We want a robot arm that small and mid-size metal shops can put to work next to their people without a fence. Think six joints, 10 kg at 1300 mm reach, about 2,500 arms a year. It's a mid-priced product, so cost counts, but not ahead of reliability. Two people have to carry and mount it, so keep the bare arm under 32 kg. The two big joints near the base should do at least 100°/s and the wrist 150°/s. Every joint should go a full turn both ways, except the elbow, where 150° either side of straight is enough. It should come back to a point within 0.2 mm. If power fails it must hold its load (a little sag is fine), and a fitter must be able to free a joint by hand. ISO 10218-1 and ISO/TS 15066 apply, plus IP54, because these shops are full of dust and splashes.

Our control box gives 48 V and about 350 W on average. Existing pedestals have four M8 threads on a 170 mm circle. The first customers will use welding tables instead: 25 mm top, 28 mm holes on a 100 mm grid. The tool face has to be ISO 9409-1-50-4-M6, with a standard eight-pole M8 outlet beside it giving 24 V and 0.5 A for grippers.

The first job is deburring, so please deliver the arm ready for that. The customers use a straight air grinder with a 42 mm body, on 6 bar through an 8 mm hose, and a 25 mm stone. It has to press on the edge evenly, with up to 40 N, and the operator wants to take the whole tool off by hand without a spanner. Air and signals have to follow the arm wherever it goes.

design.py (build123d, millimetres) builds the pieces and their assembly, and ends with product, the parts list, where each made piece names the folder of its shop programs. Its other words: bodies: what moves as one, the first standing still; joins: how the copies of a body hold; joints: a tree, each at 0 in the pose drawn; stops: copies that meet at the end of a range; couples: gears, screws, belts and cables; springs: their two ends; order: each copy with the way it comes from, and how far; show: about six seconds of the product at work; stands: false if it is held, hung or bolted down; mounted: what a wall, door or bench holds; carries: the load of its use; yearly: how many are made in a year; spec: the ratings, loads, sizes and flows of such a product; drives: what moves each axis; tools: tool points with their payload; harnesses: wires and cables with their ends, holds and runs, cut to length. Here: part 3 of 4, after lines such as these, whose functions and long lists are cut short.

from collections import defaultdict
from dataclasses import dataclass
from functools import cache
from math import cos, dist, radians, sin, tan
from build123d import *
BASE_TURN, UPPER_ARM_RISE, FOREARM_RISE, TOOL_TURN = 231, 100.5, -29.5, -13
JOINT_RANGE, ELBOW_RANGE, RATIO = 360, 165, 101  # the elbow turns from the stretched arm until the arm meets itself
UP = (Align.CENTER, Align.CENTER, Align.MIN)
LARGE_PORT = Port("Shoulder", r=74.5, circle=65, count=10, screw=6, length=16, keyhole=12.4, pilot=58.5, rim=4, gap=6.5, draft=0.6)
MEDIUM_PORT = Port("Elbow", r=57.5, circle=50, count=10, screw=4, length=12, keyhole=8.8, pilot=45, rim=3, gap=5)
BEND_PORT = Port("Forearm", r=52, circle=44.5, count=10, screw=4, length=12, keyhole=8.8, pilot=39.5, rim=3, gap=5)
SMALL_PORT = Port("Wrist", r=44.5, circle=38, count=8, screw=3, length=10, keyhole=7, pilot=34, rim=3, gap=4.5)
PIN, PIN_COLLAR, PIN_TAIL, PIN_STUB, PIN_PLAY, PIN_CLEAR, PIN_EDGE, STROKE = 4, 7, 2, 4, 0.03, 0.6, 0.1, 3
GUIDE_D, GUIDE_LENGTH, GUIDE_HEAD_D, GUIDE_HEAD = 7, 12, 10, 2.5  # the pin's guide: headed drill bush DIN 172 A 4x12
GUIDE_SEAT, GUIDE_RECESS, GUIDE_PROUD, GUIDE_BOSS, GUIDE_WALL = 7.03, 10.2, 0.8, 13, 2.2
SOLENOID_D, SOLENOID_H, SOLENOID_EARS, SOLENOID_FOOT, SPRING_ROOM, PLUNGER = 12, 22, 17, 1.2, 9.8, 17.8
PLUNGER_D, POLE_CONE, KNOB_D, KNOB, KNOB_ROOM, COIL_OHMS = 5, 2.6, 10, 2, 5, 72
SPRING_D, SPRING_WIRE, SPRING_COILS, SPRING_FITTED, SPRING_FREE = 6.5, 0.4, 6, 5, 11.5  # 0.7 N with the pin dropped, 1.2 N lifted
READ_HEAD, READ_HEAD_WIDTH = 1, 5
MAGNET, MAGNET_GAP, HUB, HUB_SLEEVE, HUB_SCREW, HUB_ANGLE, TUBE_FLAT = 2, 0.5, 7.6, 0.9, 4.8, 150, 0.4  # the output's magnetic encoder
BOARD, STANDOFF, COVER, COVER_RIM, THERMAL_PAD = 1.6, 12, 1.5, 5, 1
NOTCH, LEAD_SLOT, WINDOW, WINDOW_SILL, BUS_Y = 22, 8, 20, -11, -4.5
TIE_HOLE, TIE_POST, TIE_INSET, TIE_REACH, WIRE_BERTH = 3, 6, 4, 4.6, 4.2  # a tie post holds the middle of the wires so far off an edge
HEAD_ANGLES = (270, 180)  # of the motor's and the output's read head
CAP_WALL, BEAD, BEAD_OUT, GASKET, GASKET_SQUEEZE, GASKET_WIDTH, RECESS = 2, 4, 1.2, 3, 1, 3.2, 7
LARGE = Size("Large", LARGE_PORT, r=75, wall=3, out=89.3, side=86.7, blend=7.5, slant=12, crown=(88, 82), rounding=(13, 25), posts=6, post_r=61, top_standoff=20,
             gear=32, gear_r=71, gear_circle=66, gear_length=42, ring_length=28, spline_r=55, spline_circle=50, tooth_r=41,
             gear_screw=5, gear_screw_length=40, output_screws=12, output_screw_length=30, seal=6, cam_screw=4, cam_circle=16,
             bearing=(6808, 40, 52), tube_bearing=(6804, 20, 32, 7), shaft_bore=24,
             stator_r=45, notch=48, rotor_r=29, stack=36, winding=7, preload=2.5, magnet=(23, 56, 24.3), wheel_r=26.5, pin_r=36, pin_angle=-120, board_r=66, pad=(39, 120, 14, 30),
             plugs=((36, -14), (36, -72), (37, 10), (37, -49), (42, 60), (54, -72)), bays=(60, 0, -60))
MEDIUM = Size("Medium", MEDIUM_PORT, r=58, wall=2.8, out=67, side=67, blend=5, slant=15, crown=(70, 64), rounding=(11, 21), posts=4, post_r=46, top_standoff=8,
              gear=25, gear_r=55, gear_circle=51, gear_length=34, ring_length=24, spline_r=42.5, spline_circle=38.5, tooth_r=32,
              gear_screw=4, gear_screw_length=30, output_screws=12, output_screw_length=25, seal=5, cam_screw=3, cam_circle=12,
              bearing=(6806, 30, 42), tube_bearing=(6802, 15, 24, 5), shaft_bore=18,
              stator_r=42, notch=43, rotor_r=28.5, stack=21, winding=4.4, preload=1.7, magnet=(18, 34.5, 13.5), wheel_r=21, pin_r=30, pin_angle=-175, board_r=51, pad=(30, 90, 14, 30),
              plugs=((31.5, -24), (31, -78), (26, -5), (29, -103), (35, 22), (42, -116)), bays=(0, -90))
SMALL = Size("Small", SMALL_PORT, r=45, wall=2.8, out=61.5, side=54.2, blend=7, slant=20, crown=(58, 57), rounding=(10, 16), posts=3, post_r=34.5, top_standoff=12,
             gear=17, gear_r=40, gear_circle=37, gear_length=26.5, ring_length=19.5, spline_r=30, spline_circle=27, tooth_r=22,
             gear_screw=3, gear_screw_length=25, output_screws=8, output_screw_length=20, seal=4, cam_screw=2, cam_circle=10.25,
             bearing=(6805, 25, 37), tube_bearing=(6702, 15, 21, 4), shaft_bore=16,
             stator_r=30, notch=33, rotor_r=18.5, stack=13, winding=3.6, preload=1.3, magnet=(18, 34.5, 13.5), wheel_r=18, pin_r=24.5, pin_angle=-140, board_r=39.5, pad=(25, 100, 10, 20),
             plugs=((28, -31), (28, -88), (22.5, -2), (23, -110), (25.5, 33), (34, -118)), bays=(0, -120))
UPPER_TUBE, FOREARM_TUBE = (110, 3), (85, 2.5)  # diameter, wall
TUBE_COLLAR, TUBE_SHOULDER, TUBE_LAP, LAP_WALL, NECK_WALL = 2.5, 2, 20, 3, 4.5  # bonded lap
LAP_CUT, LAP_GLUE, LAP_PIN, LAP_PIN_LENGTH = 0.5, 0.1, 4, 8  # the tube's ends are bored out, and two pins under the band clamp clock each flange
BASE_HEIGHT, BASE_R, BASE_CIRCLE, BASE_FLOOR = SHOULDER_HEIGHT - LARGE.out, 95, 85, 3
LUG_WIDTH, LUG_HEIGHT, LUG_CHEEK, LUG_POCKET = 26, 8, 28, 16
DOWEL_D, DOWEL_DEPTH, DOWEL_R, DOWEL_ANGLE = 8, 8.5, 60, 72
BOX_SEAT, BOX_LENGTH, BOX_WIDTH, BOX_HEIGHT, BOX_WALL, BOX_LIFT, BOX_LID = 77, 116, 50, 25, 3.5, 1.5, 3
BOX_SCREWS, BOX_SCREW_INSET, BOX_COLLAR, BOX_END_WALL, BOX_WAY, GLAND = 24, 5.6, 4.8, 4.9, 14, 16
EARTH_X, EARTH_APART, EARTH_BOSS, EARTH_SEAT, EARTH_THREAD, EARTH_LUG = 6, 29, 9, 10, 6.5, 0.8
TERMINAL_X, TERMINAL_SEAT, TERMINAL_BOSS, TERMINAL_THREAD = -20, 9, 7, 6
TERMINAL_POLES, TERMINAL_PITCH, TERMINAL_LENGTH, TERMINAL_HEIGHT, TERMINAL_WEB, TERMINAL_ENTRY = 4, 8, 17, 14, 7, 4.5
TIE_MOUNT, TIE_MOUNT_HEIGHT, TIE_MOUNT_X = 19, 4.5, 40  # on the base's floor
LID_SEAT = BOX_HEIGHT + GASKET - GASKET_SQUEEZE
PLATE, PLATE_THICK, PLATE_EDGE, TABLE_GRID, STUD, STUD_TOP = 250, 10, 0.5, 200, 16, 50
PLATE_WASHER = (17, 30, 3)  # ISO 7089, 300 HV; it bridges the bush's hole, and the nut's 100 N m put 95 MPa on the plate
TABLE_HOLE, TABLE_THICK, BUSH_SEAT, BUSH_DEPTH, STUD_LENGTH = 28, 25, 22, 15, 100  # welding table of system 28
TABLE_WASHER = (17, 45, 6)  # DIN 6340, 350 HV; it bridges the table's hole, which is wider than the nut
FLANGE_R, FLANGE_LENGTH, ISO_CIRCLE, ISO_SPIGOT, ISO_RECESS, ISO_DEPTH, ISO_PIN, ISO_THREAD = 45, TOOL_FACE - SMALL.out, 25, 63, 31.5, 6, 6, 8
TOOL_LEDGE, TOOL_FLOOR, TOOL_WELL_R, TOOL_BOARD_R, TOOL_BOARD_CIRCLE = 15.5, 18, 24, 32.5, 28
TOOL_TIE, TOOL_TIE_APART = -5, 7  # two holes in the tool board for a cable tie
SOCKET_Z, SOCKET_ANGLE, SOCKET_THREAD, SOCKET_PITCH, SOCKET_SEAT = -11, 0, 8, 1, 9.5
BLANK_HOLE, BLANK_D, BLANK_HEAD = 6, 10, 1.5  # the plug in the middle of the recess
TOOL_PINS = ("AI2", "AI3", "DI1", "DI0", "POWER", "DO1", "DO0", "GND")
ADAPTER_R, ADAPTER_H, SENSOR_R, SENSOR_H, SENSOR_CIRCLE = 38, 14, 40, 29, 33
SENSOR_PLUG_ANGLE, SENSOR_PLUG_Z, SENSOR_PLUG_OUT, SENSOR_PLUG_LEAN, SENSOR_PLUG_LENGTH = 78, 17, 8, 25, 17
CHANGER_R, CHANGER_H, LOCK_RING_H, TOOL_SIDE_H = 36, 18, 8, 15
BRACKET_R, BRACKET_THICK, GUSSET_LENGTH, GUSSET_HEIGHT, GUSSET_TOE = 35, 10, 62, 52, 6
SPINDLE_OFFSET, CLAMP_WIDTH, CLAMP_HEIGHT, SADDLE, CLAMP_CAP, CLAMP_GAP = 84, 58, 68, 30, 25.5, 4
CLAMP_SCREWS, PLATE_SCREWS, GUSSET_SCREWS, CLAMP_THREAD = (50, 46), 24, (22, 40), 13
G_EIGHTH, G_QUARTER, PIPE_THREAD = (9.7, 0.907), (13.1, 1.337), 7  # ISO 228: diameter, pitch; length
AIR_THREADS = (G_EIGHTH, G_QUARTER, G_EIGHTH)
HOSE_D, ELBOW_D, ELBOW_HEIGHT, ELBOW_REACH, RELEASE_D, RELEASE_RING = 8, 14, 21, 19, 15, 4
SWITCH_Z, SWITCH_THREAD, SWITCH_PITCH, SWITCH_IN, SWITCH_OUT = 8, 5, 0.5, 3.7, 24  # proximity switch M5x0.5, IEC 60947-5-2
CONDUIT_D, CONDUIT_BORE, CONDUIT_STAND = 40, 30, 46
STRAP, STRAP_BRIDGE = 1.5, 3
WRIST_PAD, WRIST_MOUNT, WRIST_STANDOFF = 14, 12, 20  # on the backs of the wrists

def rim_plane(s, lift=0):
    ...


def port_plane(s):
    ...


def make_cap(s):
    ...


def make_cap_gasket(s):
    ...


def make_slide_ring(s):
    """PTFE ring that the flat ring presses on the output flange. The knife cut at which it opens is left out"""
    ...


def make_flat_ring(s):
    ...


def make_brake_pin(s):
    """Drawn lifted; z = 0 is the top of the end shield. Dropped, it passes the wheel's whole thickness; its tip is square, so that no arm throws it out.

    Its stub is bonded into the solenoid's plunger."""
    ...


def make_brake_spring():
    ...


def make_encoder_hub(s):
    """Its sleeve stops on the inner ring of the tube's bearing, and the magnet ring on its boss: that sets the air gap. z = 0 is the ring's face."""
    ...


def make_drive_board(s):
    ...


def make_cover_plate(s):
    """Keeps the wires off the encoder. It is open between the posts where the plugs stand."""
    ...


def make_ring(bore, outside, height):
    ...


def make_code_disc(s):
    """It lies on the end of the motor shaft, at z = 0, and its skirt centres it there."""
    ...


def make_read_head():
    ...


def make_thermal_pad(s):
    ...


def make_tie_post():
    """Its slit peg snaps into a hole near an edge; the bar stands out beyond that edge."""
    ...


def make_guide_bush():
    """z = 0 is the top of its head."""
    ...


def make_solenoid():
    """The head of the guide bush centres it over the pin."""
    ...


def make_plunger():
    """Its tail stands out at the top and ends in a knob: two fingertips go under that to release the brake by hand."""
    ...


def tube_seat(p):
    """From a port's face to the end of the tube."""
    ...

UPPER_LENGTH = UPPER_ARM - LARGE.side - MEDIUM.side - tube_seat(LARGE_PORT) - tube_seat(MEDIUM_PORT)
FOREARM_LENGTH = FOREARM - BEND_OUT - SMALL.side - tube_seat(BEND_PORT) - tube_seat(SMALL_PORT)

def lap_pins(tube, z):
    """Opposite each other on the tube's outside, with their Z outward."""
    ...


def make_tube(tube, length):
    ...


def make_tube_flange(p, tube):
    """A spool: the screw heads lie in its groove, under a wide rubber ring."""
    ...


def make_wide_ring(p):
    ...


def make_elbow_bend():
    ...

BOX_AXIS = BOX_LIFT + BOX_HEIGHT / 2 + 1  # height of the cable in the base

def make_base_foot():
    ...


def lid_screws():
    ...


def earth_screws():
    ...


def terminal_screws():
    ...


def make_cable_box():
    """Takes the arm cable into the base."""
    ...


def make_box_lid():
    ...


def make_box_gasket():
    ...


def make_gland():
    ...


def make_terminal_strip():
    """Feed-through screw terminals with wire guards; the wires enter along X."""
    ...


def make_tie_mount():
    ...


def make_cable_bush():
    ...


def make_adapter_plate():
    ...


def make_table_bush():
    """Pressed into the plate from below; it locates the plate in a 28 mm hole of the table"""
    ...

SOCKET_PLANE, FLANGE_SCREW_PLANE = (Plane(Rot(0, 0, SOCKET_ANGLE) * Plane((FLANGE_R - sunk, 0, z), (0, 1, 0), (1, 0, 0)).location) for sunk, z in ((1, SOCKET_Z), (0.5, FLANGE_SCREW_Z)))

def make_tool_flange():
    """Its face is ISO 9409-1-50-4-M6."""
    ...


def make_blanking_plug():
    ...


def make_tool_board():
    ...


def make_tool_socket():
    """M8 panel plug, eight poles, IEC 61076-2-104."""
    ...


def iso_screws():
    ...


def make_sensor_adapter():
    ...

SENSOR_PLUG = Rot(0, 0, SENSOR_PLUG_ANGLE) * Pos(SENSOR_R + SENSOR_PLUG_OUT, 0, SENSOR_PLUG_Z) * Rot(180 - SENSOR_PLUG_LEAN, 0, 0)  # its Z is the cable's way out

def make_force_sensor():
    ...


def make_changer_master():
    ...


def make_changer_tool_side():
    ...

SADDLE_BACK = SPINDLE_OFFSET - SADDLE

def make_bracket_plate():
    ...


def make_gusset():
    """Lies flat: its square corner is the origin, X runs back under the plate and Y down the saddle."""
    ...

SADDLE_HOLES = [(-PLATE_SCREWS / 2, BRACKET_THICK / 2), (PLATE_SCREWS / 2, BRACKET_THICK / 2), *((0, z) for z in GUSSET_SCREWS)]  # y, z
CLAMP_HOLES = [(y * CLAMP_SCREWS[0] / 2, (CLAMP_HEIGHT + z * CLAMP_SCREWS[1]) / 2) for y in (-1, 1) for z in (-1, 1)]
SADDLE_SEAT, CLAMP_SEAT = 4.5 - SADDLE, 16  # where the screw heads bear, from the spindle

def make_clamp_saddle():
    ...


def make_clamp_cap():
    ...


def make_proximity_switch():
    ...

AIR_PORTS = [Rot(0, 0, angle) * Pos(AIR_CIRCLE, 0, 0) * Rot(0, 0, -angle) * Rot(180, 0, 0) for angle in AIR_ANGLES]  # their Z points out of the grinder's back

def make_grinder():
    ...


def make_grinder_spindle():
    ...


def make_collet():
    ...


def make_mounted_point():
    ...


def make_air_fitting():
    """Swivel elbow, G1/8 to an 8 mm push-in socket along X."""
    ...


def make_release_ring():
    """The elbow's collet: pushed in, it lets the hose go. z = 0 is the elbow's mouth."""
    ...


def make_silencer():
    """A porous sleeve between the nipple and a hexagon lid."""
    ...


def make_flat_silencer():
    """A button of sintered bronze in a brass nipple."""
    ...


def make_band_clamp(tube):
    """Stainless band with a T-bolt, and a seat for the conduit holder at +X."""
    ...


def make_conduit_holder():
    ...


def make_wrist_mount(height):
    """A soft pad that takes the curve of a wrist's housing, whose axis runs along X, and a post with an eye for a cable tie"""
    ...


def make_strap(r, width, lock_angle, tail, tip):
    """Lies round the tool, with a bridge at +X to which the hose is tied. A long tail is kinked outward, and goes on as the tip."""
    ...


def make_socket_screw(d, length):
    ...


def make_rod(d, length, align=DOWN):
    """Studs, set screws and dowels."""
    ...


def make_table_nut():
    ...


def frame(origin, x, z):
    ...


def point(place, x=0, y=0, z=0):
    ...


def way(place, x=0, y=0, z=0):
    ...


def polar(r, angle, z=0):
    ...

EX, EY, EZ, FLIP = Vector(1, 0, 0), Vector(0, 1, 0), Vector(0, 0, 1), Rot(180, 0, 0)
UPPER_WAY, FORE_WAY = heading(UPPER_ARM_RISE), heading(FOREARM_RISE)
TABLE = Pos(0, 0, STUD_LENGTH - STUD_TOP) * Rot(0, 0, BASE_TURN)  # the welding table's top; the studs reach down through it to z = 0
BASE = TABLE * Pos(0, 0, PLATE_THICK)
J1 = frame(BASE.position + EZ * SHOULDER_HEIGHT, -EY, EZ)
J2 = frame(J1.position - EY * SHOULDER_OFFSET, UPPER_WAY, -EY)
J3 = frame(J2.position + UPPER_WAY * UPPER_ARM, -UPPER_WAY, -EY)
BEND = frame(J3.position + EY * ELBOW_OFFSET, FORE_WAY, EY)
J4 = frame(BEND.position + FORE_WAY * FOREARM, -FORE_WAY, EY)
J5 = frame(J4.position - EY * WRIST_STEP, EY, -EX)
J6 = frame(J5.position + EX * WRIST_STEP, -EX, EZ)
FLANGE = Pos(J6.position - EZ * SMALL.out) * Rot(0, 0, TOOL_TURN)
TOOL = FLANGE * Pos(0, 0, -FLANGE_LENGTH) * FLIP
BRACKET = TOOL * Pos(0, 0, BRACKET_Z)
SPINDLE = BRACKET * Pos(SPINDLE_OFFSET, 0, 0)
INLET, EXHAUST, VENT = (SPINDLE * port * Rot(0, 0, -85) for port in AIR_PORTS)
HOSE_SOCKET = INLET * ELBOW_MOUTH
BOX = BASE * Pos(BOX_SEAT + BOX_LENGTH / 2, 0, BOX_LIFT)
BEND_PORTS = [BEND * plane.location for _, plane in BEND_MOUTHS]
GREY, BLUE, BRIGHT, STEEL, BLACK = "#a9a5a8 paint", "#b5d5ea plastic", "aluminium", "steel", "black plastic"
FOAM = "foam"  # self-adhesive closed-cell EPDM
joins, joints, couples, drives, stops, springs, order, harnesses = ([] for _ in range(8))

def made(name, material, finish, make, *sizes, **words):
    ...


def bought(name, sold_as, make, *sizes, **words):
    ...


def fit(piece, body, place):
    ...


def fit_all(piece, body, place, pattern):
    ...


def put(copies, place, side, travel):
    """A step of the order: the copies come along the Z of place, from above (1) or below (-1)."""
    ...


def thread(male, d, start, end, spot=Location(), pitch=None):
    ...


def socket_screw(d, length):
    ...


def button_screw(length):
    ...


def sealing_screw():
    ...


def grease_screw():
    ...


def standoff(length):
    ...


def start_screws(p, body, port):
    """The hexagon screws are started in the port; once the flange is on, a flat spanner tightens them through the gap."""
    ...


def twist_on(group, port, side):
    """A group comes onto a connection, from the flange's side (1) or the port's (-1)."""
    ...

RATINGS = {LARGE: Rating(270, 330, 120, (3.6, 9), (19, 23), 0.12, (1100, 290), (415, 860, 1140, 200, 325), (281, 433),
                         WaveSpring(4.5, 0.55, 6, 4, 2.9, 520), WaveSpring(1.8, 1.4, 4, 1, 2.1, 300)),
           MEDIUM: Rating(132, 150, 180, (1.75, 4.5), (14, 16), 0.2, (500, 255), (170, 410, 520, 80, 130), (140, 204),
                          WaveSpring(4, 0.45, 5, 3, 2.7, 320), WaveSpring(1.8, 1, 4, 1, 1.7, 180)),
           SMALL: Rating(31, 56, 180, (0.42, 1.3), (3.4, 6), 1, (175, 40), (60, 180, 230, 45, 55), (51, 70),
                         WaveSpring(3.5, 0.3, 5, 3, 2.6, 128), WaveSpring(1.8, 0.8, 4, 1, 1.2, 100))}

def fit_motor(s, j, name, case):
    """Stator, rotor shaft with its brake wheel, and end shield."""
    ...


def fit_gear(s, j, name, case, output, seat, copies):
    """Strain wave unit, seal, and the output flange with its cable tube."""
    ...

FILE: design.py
def fit_brake(s, j, name, case, copies):
    """The solenoid holds the pin up; without power the spring drops it between the arms of the brake wheel.

    The motor first turns the wheel off the pin. Then 48 V for 0.1 s (32 W, 900 ampere-turns) pull with 1.5 N across the whole stroke,
    and a quarter of that voltage (2 W) holds as much on the closed pole.

    At top speed the gap between two arms lasts 5.6 ms or more, and the pin falls from the wheel's face to its stop in 5 ms.
    The wheel then strikes it with 0.24 J and 1.7 kN at most: 700 MPa in the pin, and 130 MPa on the seat of its bush."""
    at, body = j * polar(s.pin_r, s.pin_angle, s.deck), f"{name} brake"
    guide = fit(bought("Brake guide bush", f"headed drill bush DIN 172 A {PIN}x{GUIDE_LENGTH}, hardened and ground", make_guide_bush, material="bearing steel 100Cr6", finish=STEEL),
                case, at * Pos(0, 0, GUIDE_PROUD))
    pin = fit(made(f"{s.name} brake pin", "alloy steel 42CrMo4", STEEL, make_brake_pin, s), body, at)
    spring = fit(made("Brake spring", "spring steel", STEEL, make_brake_spring), case, at * Pos(0, 0, SPRING_ROOM - SPRING_FITTED))
    unit = f"tubular pull solenoid actuator 12 x 22 with cone pole and release knob, 3 mm stroke, {COIL_OHMS} ohms, 48 V to pull in, 2 W to hold"
    solenoid = fit(bought("Brake solenoid", unit, make_solenoid, material="steel", finish="zinc steel", grams=13), case, at)
    plunger = fit(bought("Solenoid plunger", unit, make_plunger, material="steel", finish=STEEL, grams=3.2), body, at)
    joins.extend([[pin, plunger, "glue"], [guide, copies["shield"], "glue"]])
    screws = fit_all(socket_screw(2, 5), case, at * Pos(0, 0, SOLENOID_FOOT), GridLocations(0, SOLENOID_EARS, 1, 2))
    joints.append({"name": body, "type": "slide", "on": case, "moves": body, "at": point(at), "axis": way(at, z=-1), "range": [0, STROKE]})
    stops.extend([{"joint": body, "at": 0, "between": [plunger, solenoid]}, {"joint": body, "at": STROKE, "between": [pin, guide]}])
    springs.append({"copy": spring, "from": [case, point(at, z=SPRING_ROOM)], "to": [body, point(at, z=SPRING_ROOM - SPRING_FITTED)]})
    drives.append({"joint": body, "by": [solenoid, plunger], "rated": 1.5, "peak": 1.5, "speed": 200})
    copies.update(solenoid=solenoid)
    return [put(guide, j, 1, s.r + 20), {"group": body, "steps": [{"put": [solenoid, plunger]}, put(spring, j, -1, 20), put(pin, j, -1, 20)]},
            put(f"@{body}", j, 1, s.r + 20), put(screws, j, 1, s.r + 20)]


def fit_electronics(s, j, name, case, output, copies):
    """The board lies between the two encoders, with a read head on each side.

    Both are magnetic, and bear oil and dust. Their poles are so fine that a ring's field is down to 0.3% at the other's head."""
    n, posts, (bore, outside, track) = s.name, PolarLocations(s.post_r, s.posts, 180 / s.posts), s.magnet
    encoder = LARGE if s is LARGE else SMALL  # the elbow has the wrists' cable tube diameter, and their hub and ring
    tracks, chip_type = ("64 and 63 pole pairs, poles 1.28 mm", "iC-MU") if s is LARGE else ("32 and 31 pole pairs, poles 1.5 mm", "iC-MU150")
    disc = bought(f"{n} code disc", f"nonius magnet disc {outside} on a steel cap for a {s.bearing[1]} mm shaft, {tracks}", make_code_disc, s, material="steel", finish="#3a302c plastic")
    ring = bought(f"{encoder.name} encoder ring", f"nonius magnet ring on a steel back, {tracks}, {bore} x {outside}", make_ring, bore, outside, MAGNET,
                  material="steel", finish="#3a302c plastic", grams=round((outside ** 2 - bore ** 2) / 110))
    chip = bought(f"{encoder.name} read head", f"magnetic nonius encoder chip {chip_type}, DFN16 5x5, absolute, 18 bit, 5 V", make_read_head, material="PBT-GF30", finish=BLACK, grams=0.1)
    code_disc = fit(disc, f"{name} rotor", j * Pos(0, 0, s.shaft_end))
    pad = fit(bought(f"{n} thermal pad", f"thermal gap pad {s.pad[2] - 1} x {s.pad[3] - 1} x 1.2", make_thermal_pad, s, material="silicone", finish="grey rubber"), case, j * polar(*s.pad[:2], s.board - THERMAL_PAD))
    board = fit(made(f"{n} drive board", "FR4", "green", make_drive_board, s), case, j * Pos(0, 0, s.board))
    heads = [fit(chip, case, j * polar(track, angle, z)) for angle, z in zip(HEAD_ANGLES, (s.board - READ_HEAD, s.board + BOARD))]
    lower = fit_all(standoff(STANDOFF), case, j * Pos(0, 0, s.board + BOARD), posts)
    hub = fit(made(f"{encoder.name} encoder hub", "aluminium 6061-T6", BRIGHT, make_encoder_hub, encoder), output, j * polar(0, HUB_ANGLE, s.hub))
    output_ring = fit(ring, output, j * Pos(0, 0, s.hub))
    grub_place = j * polar(s.tube_r - TUBE_FLAT + 4, HUB_ANGLE, s.hub + HUB_SCREW) * Rot(0, 90, 0)
    grub = fit(bought("Set screw M3x4", "ISO4026 M3x4", make_rod, 3, 4), output, grub_place)
    cover = fit(made(f"{n} cover plate", "aluminium 5052-H32", BRIGHT, make_cover_plate, s), case, j * Pos(0, 0, s.cover))
    upper = fit_all(standoff(s.top_standoff), case, j * Pos(0, 0, s.cover + COVER), posts)
    post = bought("Tie post", "push-in post for a cable tie, 3 mm hole", make_tie_post, material="PA6", finish="white plastic")
    port_post, axis_post = fit(post, case, j * Pos(s.notch - TIE_INSET, BUS_Y, s.board + BOARD)), fit(post, case, j * Pos(-WIRE_BERTH - TIE_INSET, 0, s.cover + COVER))
    joins.extend([[port_post, board, "snap"], [axis_post, cover, "snap"]])
    joins.extend([[code_disc, copies["shaft"], "glue"], [output_ring, hub, "glue"], [pad, copies["shield"], "glue"], *([copy, board, "solder"] for copy in heads)])
    copies.update(board=board, cover=cover, port=port_post, axis=axis_post)
    far = s.r + 20
    return [put(code_disc, j, 1, far), put(pad, j, 1, far),
            {"group": f"{name} board", "steps": [{"put": [board]}, put(heads[0], j, -1, 10), put(heads[1], j, 1, 10)]}, put(f"@{name} board", j, 1, far),
            {"group": f"{name} hub", "steps": [{"put": [hub]}, put(output_ring, j, -1, 10)]}, put(f"@{name} hub", j, 1, far), put(grub, grub_place, 1, 8),
            *(put(copy, j, 1, far) for copy in (port_post, lower, cover, axis_post, upper))]


def fit_module(s, j, name, case, output, seat, parent, travel=(-JOINT_RANGE, JOINT_RANGE)):
    """A joint module, built aside. Its housing belongs to the body case, and its flange, which lies on seat, to the body output."""
    steps, copies = fit_motor(s, j, name, case)
    sense = 1 if parent == case else -1
    hinge = {"type": "hinge", "at": list(j.position), "axis": way(j, z=1)}
    joints.append({"name": name, "on": parent, "moves": output if parent == case else case, "range": list(travel), **hinge})
    joints.append({"name": f"{name} rotor", "on": case, "moves": f"{name} rotor", **hinge})
    steps += fit_gear(s, j, name, case, output, seat, copies) + fit_brake(s, j, name, case, copies) + fit_electronics(s, j, name, case, output, copies)
    steps += [put(fit(grease_screw(), case, j * Pos(s.grease_x, 0, s.port.r - 0.3)), j, 1, 20), start_screws(s.port, case, j * port_plane(s).location)]
    rating = RATINGS[s]
    couples.append({"follows": f"{name} rotor", "drive": name, "ratio": sense * RATIO, "between": [copies["cam"], copies["spline" if parent == case else "flexspline"]], "unit": True})
    drives.append({"joint": name, "by": [copies["stator"], copies["rotor"]], "rated": rating.rated, "peak": rating.peak, "speed": rating.speed, "brake": True})
    order.append({"group": name, "steps": steps})
    return dict(copies, size=s, place=j, name=name, case=case)


def stretched_on(ring):
    return {"put": [ring], "in_place": "opened"}  # a closed rubber ring: it waits stretched on the housing or tube, and is rolled into its seat


def close_module(m):
    """Once the wires are plugged in: gasket, cap, and the two rings over the connection screws."""
    s, j, case = m["size"], m["place"], m["case"]
    gasket = fit(made(f"{s.name} cap gasket", FOAM, "black rubber", make_cap_gasket, s), case, j * rim_plane(s).location)
    joins.append([gasket, m["housing"], "glue"])
    cap = fit(made(f"{s.name} cap", "PC-ABS", BLUE, make_cap, s), case, j)
    screws = fit_all(sealing_screw(), case, j * Pos(0, 0, s.cap_seat + CAP_WALL), PolarLocations(s.post_r, s.posts, 180 / s.posts))
    slide = fit(made(f"{s.name} slide ring", "PTFE", "#e4e4e8 plastic", make_slide_ring, s, flexible=True), case, j)
    flat = fit(made(f"{s.name} flat ring", "rubber NBR", "black rubber", make_flat_ring, s), case, j)
    joins.append([flat, m["housing"], "press"])
    order.extend([*(put(copy, j, 1, 60) for copy in (gasket, cap, screws)), {"put": [slide], "in_place": "opened"}, stretched_on(flat)])


def fit_link(name, body, tube, length, ends):
    """A tube with a flange bonded into each end, and pinned while the epoxy is wet; ends are (port, its place)."""
    first, start = ends[0]
    link = fit(made(name, "aluminium 6063-T6", BRIGHT, make_tube, tube, length), body, start * Pos(0, 0, tube_seat(first)))
    flanges = [fit(made(f"{p.name} tube flange", "aluminium 6061-T6", BRIGHT, make_tube_flange, p, tube), body, place) for p, place in ends]
    joins.extend([flange, link, "glue"] for flange in flanges)
    steps = [{"put": [link]}]
    for flange, (p, place) in zip(flanges, ends):
        steps.append(put(flange, place, -1, 40))
        for spot in lap_pins(tube, tube_seat(p) + TUBE_LAP / 2):
            pin = fit(bought("Lap pin", f"ISO2338 {LAP_PIN}x{LAP_PIN_LENGTH}", make_rod, LAP_PIN, LAP_PIN_LENGTH, UP), body, place * spot * Pos(0, 0, -LAP_PIN_LENGTH - 0.1))
            joins.append([pin, flange, "press"])
            steps.append(put(pin, place * spot, 1, 15))
    order.extend([{"group": name, "steps": steps}, twist_on(name, start, 1)])
    rings = [fit(made(f"{p.name} wide ring", "rubber NBR", "#38363a rubber", make_wide_ring, p), body, place) for p, place in ends]
    joins.extend([ring, flange, "press"] for ring, flange in zip(rings, flanges))
    return rings


def port_of(m):
    return m["place"] * port_plane(m["size"]).location


# ---- Base
BASE_PORT = BASE * Pos(0, 0, BASE_HEIGHT)
BOX_END = BOX * Pos(-BOX_LENGTH / 2, 0, BOX_AXIS - BOX_LIFT) * Plane.YZ.location
GLAND_PLACE = BOX_END * Pos(0, 0, BOX_LENGTH)
TABLE_HOLES = GridLocations(TABLE_GRID, TABLE_GRID, 2, 2)
plate = fit(made("Adapter plate", "mild steel S235", "#857a72 steel", make_adapter_plate), "base", TABLE)
UNDER_TABLE, table_nut = TABLE * Pos(0, 0, -TABLE_THICK) * FLIP, bought("Table nut", f"ISO4032 M{STUD}", make_table_nut, finish="blackened steel")
table_bushes = fit_all(made("Table bush", "free-cutting steel 11SMnPb30", "blackened steel", make_table_bush), "base", TABLE, TABLE_HOLES)
studs = fit_all(bought("Table stud", f"ROD M{STUD}x{STUD_LENGTH}", make_rod, STUD, STUD_LENGTH), "base", TABLE * Pos(0, 0, STUD_TOP), TABLE_HOLES)
washers = fit_all(bought("Table washer", f"hardened clamping washer DIN 6340 M{STUD}", make_ring, *TABLE_WASHER, material="steel", finish="blackened steel"), "base", UNDER_TABLE, TABLE_HOLES)
plate_washers = fit_all(bought("Plate washer", f"ISO7089 M{STUD}", make_ring, *PLATE_WASHER, finish="blackened steel"), "base", BASE, TABLE_HOLES)
upper_nuts, lower_nuts = (fit_all(table_nut, "base", place, TABLE_HOLES) for place in (BASE * Pos(0, 0, PLATE_WASHER[2]), UNDER_TABLE * Pos(0, 0, TABLE_WASHER[2])))
bush = fit(bought("Cable bush", f"rubber sleeve grommet for a {BOX_WAY} mm hole", make_cable_bush, material="rubber", finish="black rubber"), "base", BOX_END * Pos(0, 0, BOX_END_WALL + 0.2))
joins.append([bush, "Cable box-1", "press"])
earths = fit_all(bought("Earth screw", "ISO4762 M4x6", make_socket_screw, 4, 6), "base", BOX * Pos(0, 0, EARTH_LUG), earth_screws())
TERMINALS = BOX * Pos(TERMINAL_X, 0, TERMINAL_SEAT)
terminals = fit(bought("Terminal strip", f"screw terminal strip, {TERMINAL_POLES} poles, {TERMINAL_PITCH} mm pitch, with wire guards, 0.14 to 2.5 mm2, 24 A, 400 V", make_terminal_strip,
                       material="PA6 V0", finish="white plastic", grams=11), "base", TERMINALS)

TIE_MOUNT_PLACE = BASE * Pos(TIE_MOUNT_X, 0, BASE_FLOOR)
tie_mount = fit(bought("Tie mount", f"adhesive mount {TIE_MOUNT} x {TIE_MOUNT} for a cable tie", make_tie_mount, material="PA6", finish="white plastic"), "base", TIE_MOUNT_PLACE)
joins.append([tie_mount, "Base foot-1", "glue"])
dowels = fit_all(bought("Base dowel", f"ISO2338 {DOWEL_D}x{2 * DOWEL_D}", make_rod, DOWEL_D, 2 * DOWEL_D, UP), "base", BASE * Pos(0, 0, -DOWEL_D), PolarLocations(DOWEL_R, 2, DOWEL_ANGLE))
joins += [[copy, plate, "press"] for copy in dowels + table_bushes]
order += [{"put": [plate]}, put(table_bushes, BASE, -1, 20), put(dowels, BASE, 1, 20), put(studs, BASE, 1, 70), put(plate_washers, BASE, 1, 60), put(upper_nuts, BASE, 1, 60),
          put(washers, BASE, -1, 30), put(lower_nuts, BASE, -1, 30),
          put(fit(made("Base foot", "aluminium A380", "#c4c2c4 paint", make_base_foot), "base", BASE), BASE, 1, 60), put(tie_mount, BASE, 1, 60),
          put(fit_all(socket_screw(8, 16), "base", BASE * Pos(0, 0, LUG_HEIGHT), PolarLocations(BASE_CIRCLE, 4, 45)), BASE, 1, 60),
          put(fit(made("Cable box", "aluminium A380", "#d6d6da paint", make_cable_box), "base", BOX), BOX_END, 1, 40),
          put(fit_all(socket_screw(4, 12), "base", BOX_END * Pos(0, 0, BOX_END_WALL), GridLocations(BOX_SCREWS, 0, 2, 1)), BOX_END, 1, 20), put(bush, BOX_END, 1, 20),
          put(fit(bought("Cable gland", f"GLAND M{GLAND}", make_gland, finish="#d6d6da plastic"), "base", GLAND_PLACE), BOX_END, 1, 30),
          put(terminals, BOX, 1, 30), put(fit_all(socket_screw(2, 12), "base", TERMINALS * Pos(0, 0, TERMINAL_WEB), terminal_screws()), BOX, 1, 30),
          put(earths, BOX, 1, 30), start_screws(LARGE_PORT, "base", BASE_PORT)]

# ---- The arm, from the base out
m1 = fit_module(LARGE, J1, "base joint", "shoulder", "base", BASE_PORT, "base")
order.append(twist_on("base joint", BASE_PORT, 1))
m2 = fit_module(LARGE, J2, "shoulder joint", "upper arm", "shoulder", port_of(m1), "shoulder")
order.append(twist_on("shoulder joint", port_of(m1), 1))
ELBOW_PORT, WRIST_PORTS = J3 * port_plane(MEDIUM).location, [j * port_plane(SMALL).location for j in (J4, J5, J6)]
wide_rings = fit_link("Upper tube", "upper arm", UPPER_TUBE, UPPER_LENGTH, [(LARGE_PORT, port_of(m2)), (MEDIUM_PORT, ELBOW_PORT)])
FOLD = UPPER_ARM_RISE - FOREARM_RISE
m3 = fit_module(MEDIUM, J3, "elbow joint", "upper arm", "forearm", BEND_PORTS[0], "upper arm", (FOLD - ELBOW_RANGE, FOLD + ELBOW_RANGE))
bend = fit(made("Elbow bend", "aluminium A356", GREY, make_elbow_bend), "forearm", BEND)
order += [twist_on("elbow joint", ELBOW_PORT, -1),
          {"group": "bend", "steps": [{"put": [bend]}, start_screws(MEDIUM_PORT, "forearm", BEND_PORTS[0]), start_screws(BEND_PORT, "forearm", BEND_PORTS[1])]},
          twist_on("bend", BEND_PORTS[0], -1)]
wide_rings += fit_link("Forearm tube", "forearm", FOREARM_TUBE, FOREARM_LENGTH, [(BEND_PORT, BEND_PORTS[1]), (SMALL_PORT, WRIST_PORTS[0])])
m4 = fit_module(SMALL, J4, "wrist 1 joint", "forearm", "wrist 1", WRIST_PORTS[1], "forearm")
order.append(twist_on("wrist 1 joint", WRIST_PORTS[0], -1))
m5 = fit_module(SMALL, J5, "wrist 2 joint", "wrist 1", "wrist 2", WRIST_PORTS[2], "wrist 1")
order.append(twist_on("wrist 2 joint", WRIST_PORTS[1], -1))
m6 = fit_module(SMALL, J6, "wrist 3 joint", "wrist 2", "flange", FLANGE, "wrist 2")
order.append(twist_on("wrist 3 joint", WRIST_PORTS[2], -1))
MODULES = (m1, m2, m3, m4, m5, m6)

SOCKET = FLANGE * SOCKET_PLANE.location
tool_flange = fit(made("Tool flange", "aluminium 6061-T6", BRIGHT, make_tool_flange), "flange", FLANGE)
tool_board = fit(made("Tool board", "FR4", "green", make_tool_board), "flange", FLANGE * Pos(0, 0, -TOOL_LEDGE))
tool_socket = fit(bought("Tool socket", "M8 panel plug IP67, 8 poles, 30 V 1.5 A, with O-ring and leads", make_tool_socket, material="brass", finish="nickel", grams=6,
                         threads=[thread(True, SOCKET_THREAD, 0, -8, pitch=SOCKET_PITCH)]), "flange", SOCKET)
blank = fit(bought("Blanking plug", f"blanking plug for a {BLANK_HOLE} mm hole", make_blanking_plug, material="silicone", finish="#e4e4e8 rubber"), "flange", TOOL * Pos(0, 0, -ISO_DEPTH))
joins.append([blank, tool_flange, "press"])
order += [{"group": "tool flange", "steps": [
              {"put": [tool_flange]}, put(blank, TOOL, 1, 20),
              put(tool_socket, SOCKET, 1, 20), put(fit(grease_screw(), "flange", FLANGE * FLANGE_SCREW_PLANE.location), SOCKET, 1, 20), put(tool_board, FLANGE, 1, 30),
              put(fit_all(button_screw(6), "flange", FLANGE * Pos(0, 0, BOARD - TOOL_LEDGE), PolarLocations(TOOL_BOARD_CIRCLE, 2, 90)), FLANGE, 1, 30),
              start_screws(SMALL_PORT, "flange", FLANGE)]},
          twist_on("tool flange", FLANGE, -1)]
for module in MODULES:
    close_module(module)
order += map(stretched_on, wide_rings)
box_gasket = fit(made("Box gasket", FOAM, "black rubber", make_box_gasket), "base", BOX * Pos(0, 0, BOX_HEIGHT))
joins.append([box_gasket, "Cable box-1", "glue"])
order += [put(box_gasket, BOX, 1, 10), put(fit(made("Box lid", "aluminium 5052-H32", "#d6d6da paint", make_box_lid), "base", BOX * Pos(0, 0, LID_SEAT)), BOX, 1, 10),
          put(fit_all(sealing_screw(), "base", BOX * Pos(0, 0, LID_SEAT + BOX_LID), lid_screws()), BOX, 1, 12)]

# ---- Deburring tool
CHANGER = "manual quick changer ISO 9409-1-50-4-M6, 20 kg"
GRINDER = "straight grinder with air motor, 6 bar, 370 W, 18000 rpm, 6 mm collet"
ACROSS = SPINDLE * Plane.YZ.location
GUSSET = BRACKET * Plane((SADDLE_BACK, -BRACKET_THICK / 2, BRACKET_THICK), (-1, 0, 0), (0, 1, 0)).location
dowel = fit(bought("Tool dowel", "ISO2338 6x20", make_rod, ISO_PIN, 20, UP), "flange", TOOL * Pos(ISO_CIRCLE, 0, -ISO_DEPTH))  # a push fit, shut in by the sensor
sensor = fit(bought("Force sensor", "six-axis force and torque sensor, 200 N, 24 V 1 W", make_force_sensor, material="aluminium", finish="#2a282c paint", grams=300,
                    threads=[thread(False, 6, SENSOR_H, SENSOR_H - 10, spot) for spot in iso_screws()]), "flange", TOOL * Pos(0, 0, ADAPTER_H))
MASTER = TOOL * Pos(0, 0, ADAPTER_H + SENSOR_H)
master = fit(bought("Changer master", CHANGER, make_changer_master, material="aluminium", finish=BRIGHT, grams=130), "flange", MASTER)
lock_ring = fit(bought("Changer lock ring", CHANGER, make_ring, 2 * CHANGER_R - 10, 2 * CHANGER_R - 2, LOCK_RING_H, material="aluminium", finish="#33262a paint", grams=15), "flange", MASTER * Pos(0, 0, CHANGER_H))
tool_side = fit(bought("Changer tool side", CHANGER, make_changer_tool_side, material="aluminium", finish=BRIGHT, grams=140,
                       threads=[thread(False, 6, LOCK_RING_H + TOOL_SIDE_H, LOCK_RING_H + TOOL_SIDE_H - 12, spot) for spot in iso_screws()]), "flange", MASTER * Pos(0, 0, CHANGER_H))
bracket = fit(made("Bracket plate", "aluminium 6061-T6", BRIGHT, make_bracket_plate), "flange", BRACKET)
gusset = fit(made("Gusset", "aluminium 6061-T6", BRIGHT, make_gusset), "flange", GUSSET)
saddle = fit(made("Clamp saddle", "aluminium 6061-T6", "#46444e anodised aluminium", make_clamp_saddle), "flange", SPINDLE)
clamp_cap = fit(made("Clamp cap", "aluminium 6061-T6", "#46444e anodised aluminium", make_clamp_cap), "flange", SPINDLE)
grinder = fit(bought("Grinder", GRINDER, make_grinder, material="steel", finish="stainless steel", grams=420,
                     threads=[thread(False, d, 0, -PIPE_THREAD - 1, port, pitch) for port, (d, pitch) in zip(AIR_PORTS, AIR_THREADS)]), "flange", SPINDLE)
spindle = fit(bought("Grinder spindle", GRINDER, make_grinder_spindle, material="steel", finish=STEEL, grams=180), "spindle", SPINDLE)
collet = fit(bought("Grinder collet", GRINDER, make_collet, material="spring steel", finish=STEEL, flexible=True), "spindle", SPINDLE)
stone = fit(bought("Mounted point", "mounted point 25 x 26, 6 mm shank", make_mounted_point, material="steel", finish="#5c4644 paint", grams=38), "spindle", SPINDLE)
PUSH_IN = f"push-in swivel elbow G1/8 for {HOSE_D} mm hose"
eighth, quarter = ([thread(True, d, 0, -PIPE_THREAD, pitch=pitch)] for d, pitch in (G_EIGHTH, G_QUARTER))
fitting = fit(bought("Air fitting", PUSH_IN, make_air_fitting, material="brass", finish="nickel", grams=25, threads=eighth), "flange", INLET)
release_ring = fit(bought("Release ring", PUSH_IN, make_release_ring, material="POM", finish="#1f5fd6 plastic"), "flange", HOSE_SOCKET)
silencer = fit(bought("Silencer", "exhaust silencer G1/4, sintered stainless steel", make_silencer, material="stainless steel 304", finish="#e8e4e6 steel", threads=quarter), "flange", EXHAUST)
flat_silencer = fit(bought("Flat silencer", "flat exhaust silencer G1/8, sintered bronze", make_flat_silencer, material="brass", finish="brass", threads=eighth), "flange", VENT)
SWITCH = ACROSS * Pos(0, SWITCH_Z, CLAMP_CAP)
switch = fit(bought("Proximity switch", "inductive proximity sensor M5x0.5, 24 V 0.2 W, with cable", make_proximity_switch, material="stainless steel 304", finish="stainless steel",
                    threads=[thread(True, SWITCH_THREAD, 0, -SWITCH_IN, pitch=SWITCH_PITCH)]), "flange", SWITCH)
joints.append({"name": "spindle", "type": "hinge", "on": "flange", "moves": "spindle", "at": list(SPINDLE.position), "axis": way(SPINDLE, z=1)})
drives.append({"joint": "spindle", "by": [grinder, spindle], "rated": 0.39, "peak": 0.75, "speed": 18000 * 6})
joins += [[clamp_cap, grinder, "clamp"], [collet, stone, "clamp"], [release_ring, fitting, "press"]]
order += [put(dowel, TOOL, 1, 20), put(fit(made("Sensor adapter", "aluminium 6061-T6", BRIGHT, make_sensor_adapter), "flange", TOOL), TOOL, 1, 30),
          put(fit_all(socket_screw(6, 12), "flange", TOOL * Pos(0, 0, ADAPTER_H - 8), iso_screws()), TOOL, 1, 30), put(sensor, TOOL, 1, 30),
          put(fit_all(socket_screw(4, 30), "flange", TOOL * Pos(0, 0, ADAPTER_H + 23), PolarLocations(SENSOR_CIRCLE, 4)), TOOL, 1, 50), put(master, TOOL, 1, 30),
          put(fit_all(socket_screw(6, 16), "flange", MASTER * Pos(0, 0, 8), iso_screws()), TOOL, 1, 40),
          {"group": "tool", "steps": [
              {"put": [bracket]}, put(gusset, TOOL, 1, 20), put(fit(socket_screw(5, 16), "flange", BRACKET * Pos(SADDLE_BACK - GUSSET_SCREWS[0], 0, 5.5) * FLIP), TOOL, -1, 30),
              put(saddle, ACROSS, 1, 20), put(fit_all(socket_screw(4, 16), "flange", ACROSS * Pos(0, 0, SADDLE_SEAT), Locations(*SADDLE_HOLES)), ACROSS, 1, 50),
              put([tool_side, lock_ring], TOOL, -1, 20), put(fit_all(socket_screw(6, 20), "flange", BRACKET * Pos(0, 0, BRACKET_THICK), iso_screws()), TOOL, 1, 100),
              put([grinder, spindle, collet], ACROSS, 1, 40), put(clamp_cap, ACROSS, 1, 40),
              put(fit_all(socket_screw(4, 30), "flange", ACROSS * Pos(0, 0, CLAMP_SEAT), Locations(*CLAMP_HOLES)), ACROSS, 1, 50),
              put(stone, TOOL, 1, 30), put(flat_silencer, TOOL, -1, 20), put([fitting, release_ring], TOOL, -1, 20), put(silencer, TOOL, -1, 20), put(switch, ACROSS, 1, 20)]},
          put("@tool", TOOL, 1, 20)]

# ---- Dress pack: four band clamps, each with a conduit holder
CLAMPS = [("upper arm", UPPER_TUBE, J2.position + UPPER_WAY * 112, UPPER_WAY, 8), ("upper arm", UPPER_TUBE, J2.position + UPPER_WAY * 521, UPPER_WAY, 0),
          ("forearm", FOREARM_TUBE, BEND.position + FORE_WAY * 81, FORE_WAY, 0), ("forearm", FOREARM_TUBE, BEND.position + FORE_WAY * 494, FORE_WAY, 0)]  # last: turn about the tube
holders = []
for body, tube, centre, along, turn in CLAMPS:
    unit = f"conduit holder NW 36 with band clamp for a {tube[0]} mm arm"
    at = frame(centre, along.cross(EY), -along) * Rot(0, 0, -turn)
    eye, bolt = at * Pos(tube[0] / 2 + CONDUIT_STAND, 0, 0), at * Pos(tube[0] / 2 + 7, -18, 0) * Rot(90, 0, 0)
    clamp = fit(bought(f"Band clamp {tube[0]}", unit, make_band_clamp, tube, material="stainless steel 304", finish="stainless steel", grams=70, flexible=True,
                       threads=[thread(False, 6, -24, -36, at.inverse() * bolt)]), body, at)
    holder = fit(bought(f"Conduit holder {tube[0]}", unit, make_conduit_holder, material="PA6", finish=BLACK, grams=22), body, eye)
    joins.append([clamp, "Upper tube-1" if tube is UPPER_TUBE else "Forearm tube-1", "clamp"])
    order += [{"put": [clamp], "in_place": "opened"}, {"put": [holder], "from": way(at, x=1), "travel": 20}, put(fit(socket_screw(6, 35), body, bolt), bolt, 1, 40)]
    holders.append((holder, eye * FLIP))
NECK_SPOTS, NECK_STANDOFF, BARREL_STANDOFF = ((38, 241), (44, 315)), (44, 90), (28, 106)  # along the neck or the barrel, and turn about it
wrist_mounts = []
for name, height, module, body, spots in (
        ("Wrist tie mount", WRIST_MOUNT, m5, "wrist 1", [(J5, SMALL_PORT.r, *spot) for spot in NECK_SPOTS]),
        ("Wrist standoff", WRIST_STANDOFF, m6, "wrist 2", [(J6, SMALL_PORT.r, *NECK_STANDOFF), (J6 * Rot(0, 90, 0), SMALL.r, *BARREL_STANDOFF)])):
    piece = bought(name, f"bonded cable tie mount for round faces, {height:g} mm high", make_wrist_mount, height, material="PA6", finish=BLACK)
    for axis, r, along, turn in spots:
        at = axis * Rot(turn, 0, 0) * Pos(along, 0, r)
        mount = fit(piece, body, at)
        joins.append([mount, module["housing"], "glue"])
        order.append(put(mount, at, 1, 10))
        wrist_mounts.append((mount, at * Pos(0, 0, height)))
straps = []
for name, held, r, width, angle, z, *lock in (("Flange strap", tool_flange, FLANGE_R, 7, 78, -19, -163, 8, 0), ("Sensor strap", sensor, SENSOR_R, 4.8, -12, -49, -101, 45, 85)):
    at = FLANGE * polar(0, angle, z)
    strap = fit(bought(name, f"cable strap {width} mm with tie bridge", make_strap, r, width, *lock, material="PA6", finish=BLACK, flexible=True), "flange", at)
    joins.append([strap, held, "tie"])
    order.append({"put": [strap], "in_place": "tied"})
    straps.append((strap, at * Pos(r + STRAP_BRIDGE + STRAP + 7, 0, 0)))

# ======== Wiring
# +48V: from the control box's two 600 W supplies, 7 A as a rule, by the arm cable to the terminal strip in the cable box, then from board to board (J1 at the port, J2 at the axis).
#   Only the stretch along a joint's axis takes its turn each way, so each pole is two or three fine wires side by side. Degrees a metre, taken and borne:
#   base and shoulder 2250 and 2550 (AWG20), wrists 1 and 2 3240 and 3440 (AWG24), wrist 3 3600 and 3950 (AWG26).
#   The box holds the mains parts, the braking resistor and this rail's electronic fuse: 15 A without end, 25 A for 2 s. The heaviest lift at full speed takes 18 A for 1 s.
#   The wires get thinner after the elbow, so its board passes the rail on through a slow 5 A fuse, which bears 10 A for 2 s. The tool board and each brake coil have a 1 A fuse.
#   The emergency stop slows the arm, then cuts the rail. Under 40 V, more than a coasting motor makes, each board's supplies stop and its brake pin drops.
# PE, SCREEN: the arm cable's earth core and drain wire, each to a screw of its own in the cable box. GND is earthed in the control box.
# BUS_A, BUS_B: RS-485 along the rail's way (J3, J4), ended by 120 ohms on the tool board. The pair is twisted from plug to plug, one turn in 20 mm.
#   The power wires are laid round it in a long, loose twist, which a joint's turn doesn't wind tight.
# +12V, 0.15 A, +5V, 0.2 A, and +3V3, 0.1 A: made on each drive board, for the gate drivers, the encoders and the two processors. Both read heads are soldered to the board.
# Each motor: inverter Q1 to Q6 of its own board, by its leads to J5; 19, 14 and 3.4 A without end in the three sizes, and 23, 16 and 6 A at the peak.
# Each brake solenoid: from the rail, by its two leads to J6, through Q7 and Q8, one for each processor; 0.67 A to pull in, 0.17 A to hold.
# POWER, 0, 12 or 24 V, 0.6 A: made and switched on the tool board, which also has the tool's inputs and outputs, by eight leads to the M8 plug.
# The conduit brings the grinder's air (6 bar) from the cell's valve, and the 24 V cables of force sensor and proximity switch from the control box.
#   Hose and cables are drawn from the conduit's lower end on

RAIL_AMPS, WRIST_AMPS, WRIST_RAIL = (15, 25), (5, 10), "+48V_WRISTS"  # without end, and for 2 s
BUS_WIRE = {"Base": (20, 12), "Shoulder": (20, 11), "Upper arm": (20, 6), "Forearm": (22, 4), "Wrist 1": (24, 3), "Wrist 2": (24, 2), "Tool": (26, 0.4)}  # AWG of each power wire, amps of the rail in the hardest cycle
BUS_LENGTH = {"Base": 226, "Shoulder": 218, "Upper arm": 585, "Forearm": 730, "Wrist 1": 142, "Wrist 2": 142, "Tool": 122}
MOTOR_LEADS = {LARGE: ("UVWUVW", 16), MEDIUM: ("UUVVWW", 18), SMALL: ("UVW", 20)}  # phase of each pin, AWG
LEAD_LENGTH = {LARGE: (50, 60, 34, 52, 100, 50), MEDIUM: (44, 42, 34, 45, 70, 45), SMALL: (34, 36, 31, 37, 70, 26)}  # to J1 to J6


def board_end(m, number):
    return {"board": m["board"], "ref": f"J{number}"}


def power_ways(s, number):
    """Contacts a pole of power socket J1 or J2, Molex Nano-Fit: three as far as the elbow's inlet, then two. The first row is plus."""
    return 3 if s is LARGE or (s is MEDIUM and number == 1) else 2


def twisted(*via):
    return {"via": list(via), "cover": "twisted"}


def tail(m, side, key):
    """How a bus harness ends under a cap: its two plugs, its tie, the runs between them, and the way on from the tie."""
    s, j = m["size"], m["place"]
    if side == "axis":
        x, y, z, plugs = 0, 0, s.cover + COVER + TIE_POST / 2, (2, 4)
        lead = [point(j, 0.5, 0, s.hub), point(j, z=s.face + 2)]
    else:
        x, y, z, plugs = s.notch + WIRE_BERTH, BUS_Y, s.board + BOARD + TIE_POST / 2, (1, 3)
        lead = [point(j, x, y, s.board - 12), point(j, s.r, y / 2, 1)]
    ends = {f"{key} {use}": {**board_end(m, number), "keyed": "power, data, motor and brake each have a series of their own; like sockets have the same nets",
                             "fitted_in_place": side == "axis"} for use, number in zip(("power", "data"), plugs)}
    runs = []
    for end, number in zip(ends, plugs):
        plug = polar(*s.plugs[number - 1]).position
        top = s.cover + {1: 9, 2: 12, 3: 3, 4: 9}[number] + (9 if s is LARGE and number < 3 else 4 if s is MEDIUM and number == 1 else 0)
        runs.append(twisted(end, LEAD_LENGTH[s][number - 1], point(j, (x + plug.X) / 2, (y + plug.Y) / 2, top), key))
    return ends, {key: {"tie": m[side], "at": point(j, x, y, z), "along": way(j, z=1)}}, runs, lead


def bus_wires(name, first, second):
    """first, second: the pins of +48V, of GND, of BUS_A and of BUS_B at each end. Each wire has a contact of its own."""
    gauge, amps = BUS_WIRE[name]
    kinds = [(f"{WRIST_RAIL}>+48V" if name == "Forearm" else "+48V", gauge, "red", amps), ("GND", gauge, "black", amps),
             ("BUS_A", 26, "white, twisted pair", 0.05), ("BUS_B", 26, "black, twisted pair", 0.05)]
    return [[net, a, b, f"AWG{size} PTFE flex {colour}", round(current / len(starts), 2)]
            for (net, size, colour, current), starts, stops in zip(kinds, first, second) for a, b in zip(starts, stops)]


def pins_of(end, *groups):
    return [[f"{end}.{pin}" for pin in group] for group in groups]


def plug_pins(m, side, key):
    ways = power_ways(m["size"], 2 if side == "axis" else 1)
    return pins_of(f"{key} power", range(1, ways + 1), range(ways + 1, 2 * ways + 1)) + pins_of(f"{key} data", [1], [2])


def later(step, entries):
    return {key: {**entry, "after": step} for key, entry in entries.items()}


def bus(name, first, second, between=()):
    """It is fitted to the first module and hangs out of it. The next pieces are slid over it while they are open, and it is fed into the second module before that is twisted on."""
    (ends, holds, runs, lead), (more_ends, more_holds, more_runs, back) = tail(*first, "a"), tail(*second, "b")
    closed, trunk = f"@{second[0]['name']}", twisted("a", BUS_LENGTH[name], *lead, *between, *back[::-1], "b")
    harnesses.append({"name": name, "after": f"@{first[0]['name']}", "ends": ends | later(closed, more_ends), "holds": holds | later(closed, more_holds),
                      "runs": [*runs, trunk, *more_runs], "wires": bus_wires(name, plug_pins(*first, "a"), plug_pins(*second, "b"))})


ends, holds, runs, lead = tail(m1, "axis", "b")
CABLE_D = 9.5  # of its 6 m only the stretch on the table is drawn
ON_TABLE = [[-162, -192, 73], [-200, -182, 71], [-224, -140, 69], [-258, -88, 66], [-358, 32, 62], [-472, 165, 58], [-516, 228, 55]]
CORES = [("+48V", "red 2.5 mm2", BUS_WIRE["Base"][1]), ("GND", "black 2.5 mm2", BUS_WIRE["Base"][1]), ("BUS_A", "white 0.14 mm2", 0.05), ("BUS_B", "black 0.14 mm2", 0.05),
         ("PE", "green-yellow 2.5 mm2", 0), ("SCREEN", "grey 0.5 mm2", 0)]
lugs = {key: {"on": screw, "by": "ring M4", "at": point(BOX * spot), "out": way(BOX, x=1), "row": way(BOX, z=1)} for key, screw, spot in zip(("earth", "screen"), earths, earth_screws())}
outer_clamps, inner_clamps = ({"on": terminals, "by": "ferrule", "at": point(TERMINALS, side * TERMINAL_LENGTH / 2, 0, TERMINAL_ENTRY), "out": way(BOX, x=side), "row": way(BOX, y=1),
                               "pitch": TERMINAL_PITCH} for side in (1, -1))
harnesses.append({
    "name": "Arm cable", "after": earths[-1],
    "ends": {"box": {"by": "open", "at": ON_TABLE[-1], "out": [0.57, -0.82, 0]}, "strip": {"by": "strip", "at": point(GLAND_PLACE, z=-14), "along": way(GLAND_PLACE, z=-1)},
             "terminals": outer_clamps, **lugs},
    "holds": {"gland": {"by": "Cable gland-1", "at": point(GLAND_PLACE, z=12), "along": way(GLAND_PLACE, z=-1)}},
    "runs": [["box", 602, *ON_TABLE[-2::-1], "gland", 26, "strip"], *(["strip", 33, key] for key in lugs), twisted("strip", 53, "terminals")],
    "cables": [{"kind": "3x2.5 + 2x0.14 twisted pair, screened cable with drain wire, white", "d": CABLE_D, "from": "box", "to": "strip",
                "cores": [[net, str(pin), str(pin), colour, amps] for pin, (net, colour, amps) in enumerate(CORES, 1)]}],
    "wires": [[net, f"strip.{pin}", {"PE": "earth.1", "SCREEN": "screen.1"}.get(net, f"terminals.{pin}"), core, amps] for pin, (net, core, amps) in enumerate(CORES, 1)]})
harnesses.append({
    "name": "Base", "after": earths[-1], "ends": {"terminals": inner_clamps, **later("@base joint", ends)},  # the three wires of a pole share one ferrule
    "holds": {"floor": {"tie": tie_mount, "at": point(TIE_MOUNT_PLACE, z=TIE_MOUNT_HEIGHT + 2.2), "along": way(BASE, x=-1)}, **later("@base joint", holds)},
    "runs": [twisted("terminals", 62, point(BASE, 65, 0, BOX_AXIS), "floor", BUS_LENGTH["Base"], point(BASE, 12, 0, BOX_AXIS + 2), *lead[::-1], "b"), *runs],
    "wires": bus_wires("Base", pins_of("terminals", [1] * 3, [2] * 3, [3], [4]), plug_pins(m1, "axis", "b"))})
bus("Shoulder", (m1, "port"), (m2, "axis"))
bus("Upper arm", (m2, "port"), (m3, "port"))
bus("Forearm", (m3, "axis"), (m4, "port"), [point(BEND, 15, 0, -15), point(BEND, 100, 0, 0)])
bus("Wrist 1", (m4, "axis"), (m5, "port"))
bus("Wrist 2", (m5, "axis"), (m6, "port"))
ends, holds, runs, lead = tail(m6, "axis", "a")
harnesses.append({"name": "Tool", "after": tool_board, "ends": {**later("@tool flange", ends), "tool": {"board": tool_board, "ref": "J1"}},
                  "holds": {**later("@tool flange", holds), "b": {"tie": tool_board, "at": point(FLANGE, TOOL_TIE, 0, BOARD + 2.2 - TOOL_LEDGE), "along": way(FLANGE, x=-1)}},
                  "runs": [*runs, twisted("a", BUS_LENGTH["Tool"], *lead, "b", 8, "tool")],
                  "wires": bus_wires("Tool", plug_pins(m6, "axis", "a"), pins_of("tool", [1, 2], [3, 4], [5], [6]))})
harnesses.append({"name": "Tool socket", "after": tool_board,
                  "ends": {"socket": {"on": tool_socket, "by": "lead", "at": point(SOCKET, z=-8), "out": way(SOCKET, z=-1), "pitch": 0.7}, "board": {"board": tool_board, "ref": "J2", "fitted_in_place": True}},
                  "runs": [["socket", 23, "board"]],
                  "wires": [[net, f"socket.{pin}", f"board.{pin}", f"AWG28 PTFE {colour}", 0.6 if net in ("POWER", "GND") else 0.1]
                            for pin, (net, colour) in enumerate(zip(TOOL_PINS, ("white", "brown", "green", "yellow", "grey", "pink", "blue", "red")), 1)]})

for m in MODULES:
    s, j = m["size"], m["place"]
    outlet = polar(s.pin_r, s.pin_angle, s.deck + SOLENOID_H - 0.6) * Pos(0, SOLENOID_D / 2, 0)
    plug, brake_plug, coil, (phases, gauge) = polar(*s.plugs[4]).position, polar(*s.plugs[5]).position, outlet.position, MOTOR_LEADS[s]
    harnesses.append({
        "name": f"{m['name']} motor", "after": m["stator"],
        "ends": {"motor": {"on": m["stator"], "by": "lead", "at": point(j, s.stator_r - 2.5, 1, s.stack_top + s.winding - 1.5), "out": way(j, 0.94, 0, 0.34), "row": way(j, y=1), "pitch": 1.1},
                 "plug": {**board_end(m, 5), "after": f"@{m['name']} board"}},
        "runs": [["motor", LEAD_LENGTH[s][4], point(j, s.notch + 4, 4, s.shield_seat), point(j, s.notch + 4, 5, s.cover - 4),
                  point(j, (s.notch + 4 + plug.X) / 2, (5 + plug.Y) / 2, s.cover + (18 if s is LARGE else 10)), "plug"]],
        "wires": [[net, f"motor.{pin}", f"plug.{pin}", f"AWG{gauge} PTFE {dict(U='yellow', V='green', W='blue')[net]}", RATINGS[s].motor_amps[0] * 3 / len(phases)]
                  for pin, net in enumerate(phases, 1)]})
    harnesses.append({
        "name": f"{m['name']} brake", "after": m["cover"],
        "ends": {"coil": {"on": m["solenoid"], "by": "lead", "at": point(j * outlet), "out": way(j * outlet, 0, 0.8, 0.6), "row": way(j * outlet, x=1), "pitch": 1}, "plug": board_end(m, 6)},
        "runs": [["coil", LEAD_LENGTH[s][5], point(j, (coil.X + brake_plug.X) / 2, (coil.Y + brake_plug.Y) / 2, s.deck + SOLENOID_H + 6), "plug"]],
        "wires": [[net, f"coil.{pin}", f"plug.{pin}", "AWG28 PTFE orange", 0.17] for pin, net in enumerate(("COIL", "BRAKE"), 1)]})

# The conduit can't take the elbow's whole travel, so it is in two lengths, whose mouths lie behind the elbow; a wrapped loop of hose and cables joins them
FIRST_EYE, SENSOR_LEAD = holders[0][1], TOOL * Pos(0, 0, ADAPTER_H) * SENSOR_PLUG
HOLDER_WAYS = [[0.08, 0, 1], [-0.03, 0.1, 1], [0.87, -0.07, -0.49], [0.87, 0.07, -0.49]]  # the ribs let the conduit lie a little aslant in its holders
WRIST_TIE_WAYS = [[-0.55, -0.76, 0.35], [0.02, 0.98, 0.2], [0.67, -0.73, -0.12], [0.6, 0.71, -0.36]]
WRIST_TIE_SEATS = [(0, 0, 7), (0, 0, 8), (7, -10, 1), (3, 12, -2)]  # from a mount's top to the middle of the bundle
STRAP_WAYS = {"upper strap": [0.8, -0.58, -0.15], "lower strap": [-0.34, -0.72, -0.61]}


def conduit(*via):
    return {"via": list(via), "cover": f"conduit {CONDUIT_BORE}"}


def wrapped(*via):
    return {"via": list(via), "cover": "spiral"}


harnesses.append({
    "name": "Dress pack",
    "ends": {"supply": {"by": "open", "body": "upper arm", "at": point(Pos(FIRST_EYE.position - 30 * Vector(HOLDER_WAYS[0]).normalized())), "out": HOLDER_WAYS[0]},
             "inlet": {"on": release_ring, "by": "fitting", "at": point(HOSE_SOCKET, z=RELEASE_RING), "out": way(HOSE_SOCKET, z=1)},
             "sensor": {"on": sensor, "by": "lead", "at": point(SENSOR_LEAD, z=SENSOR_PLUG_LENGTH), "out": way(SENSOR_LEAD, z=1)},
             "switch": {"on": switch, "by": "lead", "at": point(SWITCH, z=SWITCH_OUT), "out": way(SWITCH, z=1)}},

    "holds": {**{f"c{k}": {"by": copy, "at": point(eye), "along": along} for k, ((copy, eye), along) in enumerate(zip(holders, HOLDER_WAYS), 1)},
              "upper mouth": {"at": [-220, -125, 791], "along": [-0.44, 0.81, 0.38]},
              "elbow mouth": {"at": [-111, 13, 816], "along": [0.54, -0.64, 0.55]},
              "wrist mouth": {"at": [444, -24, 533], "along": [0.35, 0.54, -0.77]},
              **{f"w{k}": {"tie": copy, "at": point(top, *seat), "along": along}
                 for k, ((copy, top), seat, along) in enumerate(zip(wrist_mounts, WRIST_TIE_SEATS, WRIST_TIE_WAYS), 1)},
              **{key: {"tie": copy, "at": point(at), "along": along} for (copy, at), (key, along) in zip(straps, STRAP_WAYS.items())},
              "flange": {"by": "tape", "on": tool_flange, "at": [545, -187, 442], "along": [-0.46, -0.83, -0.31]},
              "saddle": {"by": "tape", "on": saddle, "at": [558, -208.6, 294.4], "along": [0.82, -0.23, -0.52]}},
    "runs": [conduit("supply", 30, "c1", 423, [-111, -205, 405], [-125, -212, 466], [-150, -208, 524], [-176, -196, 581], "c2", 134, "upper mouth"),
             wrapped("upper mouth", 565, [-270, -62, 816], [-321, 5, 821], [-332, 85, 801], [-275, 134, 771], [-195, 112, 765], [-140, 53, 789], "elbow mouth"),
             conduit("elbow mouth", 144, "c3", 420, [106, -69, 758], [185, -78, 707], [269, -66, 666], "c4", 128, "wrist mouth"),
             ["wrist mouth", 625, [479, 36, 475], [520, 87, 413], [550, 76, 332], [534, -3, 304], [488, -64, 350], [437, -99, 416], "w1"],
             wrapped("w1", 109, "w2", 660, [340, -20, 466], [325, 78, 460], [350, 172, 472], [430, 168, 498], [452, 76, 505], [440, -20, 498], "w3", 71,
                     "w4", 560, [535, -38, 448], [552, 40, 430], [500, 97, 415], [430, 64, 415], [430, -15, 426], [482, -79, 431], "upper strap"),
             ["upper strap", 88, "lower strap", 207, [532, -208, 381], [514, -232, 371], [510, -261, 359], [534, -275, 347], [559, -258, 345], "inlet"],
             ["upper strap", 293, [565, -131, 407], [609, -131, 391], [645, -115, 408], [636, -105, 450], [594, -120, 463], [561, -150, 450], "flange", 64, "sensor"],
             ["lower strap", 123, [529, -207, 369], [521, -209, 331], "saddle", 128, [596, -219, 282], [637, -220, 290], [649, -212, 304], "switch"]],
    "cables": [{"kind": "PU hose 8x6 blue", "d": 8, "from": "supply", "to": "inlet"},
               {"kind": "robot cable, black", "d": 4.5, "from": "supply", "to": "sensor", "amps": 0.05},
               {"kind": "thin robot cable, black", "d": 3, "from": "supply", "to": "switch", "amps": 0.01}]})
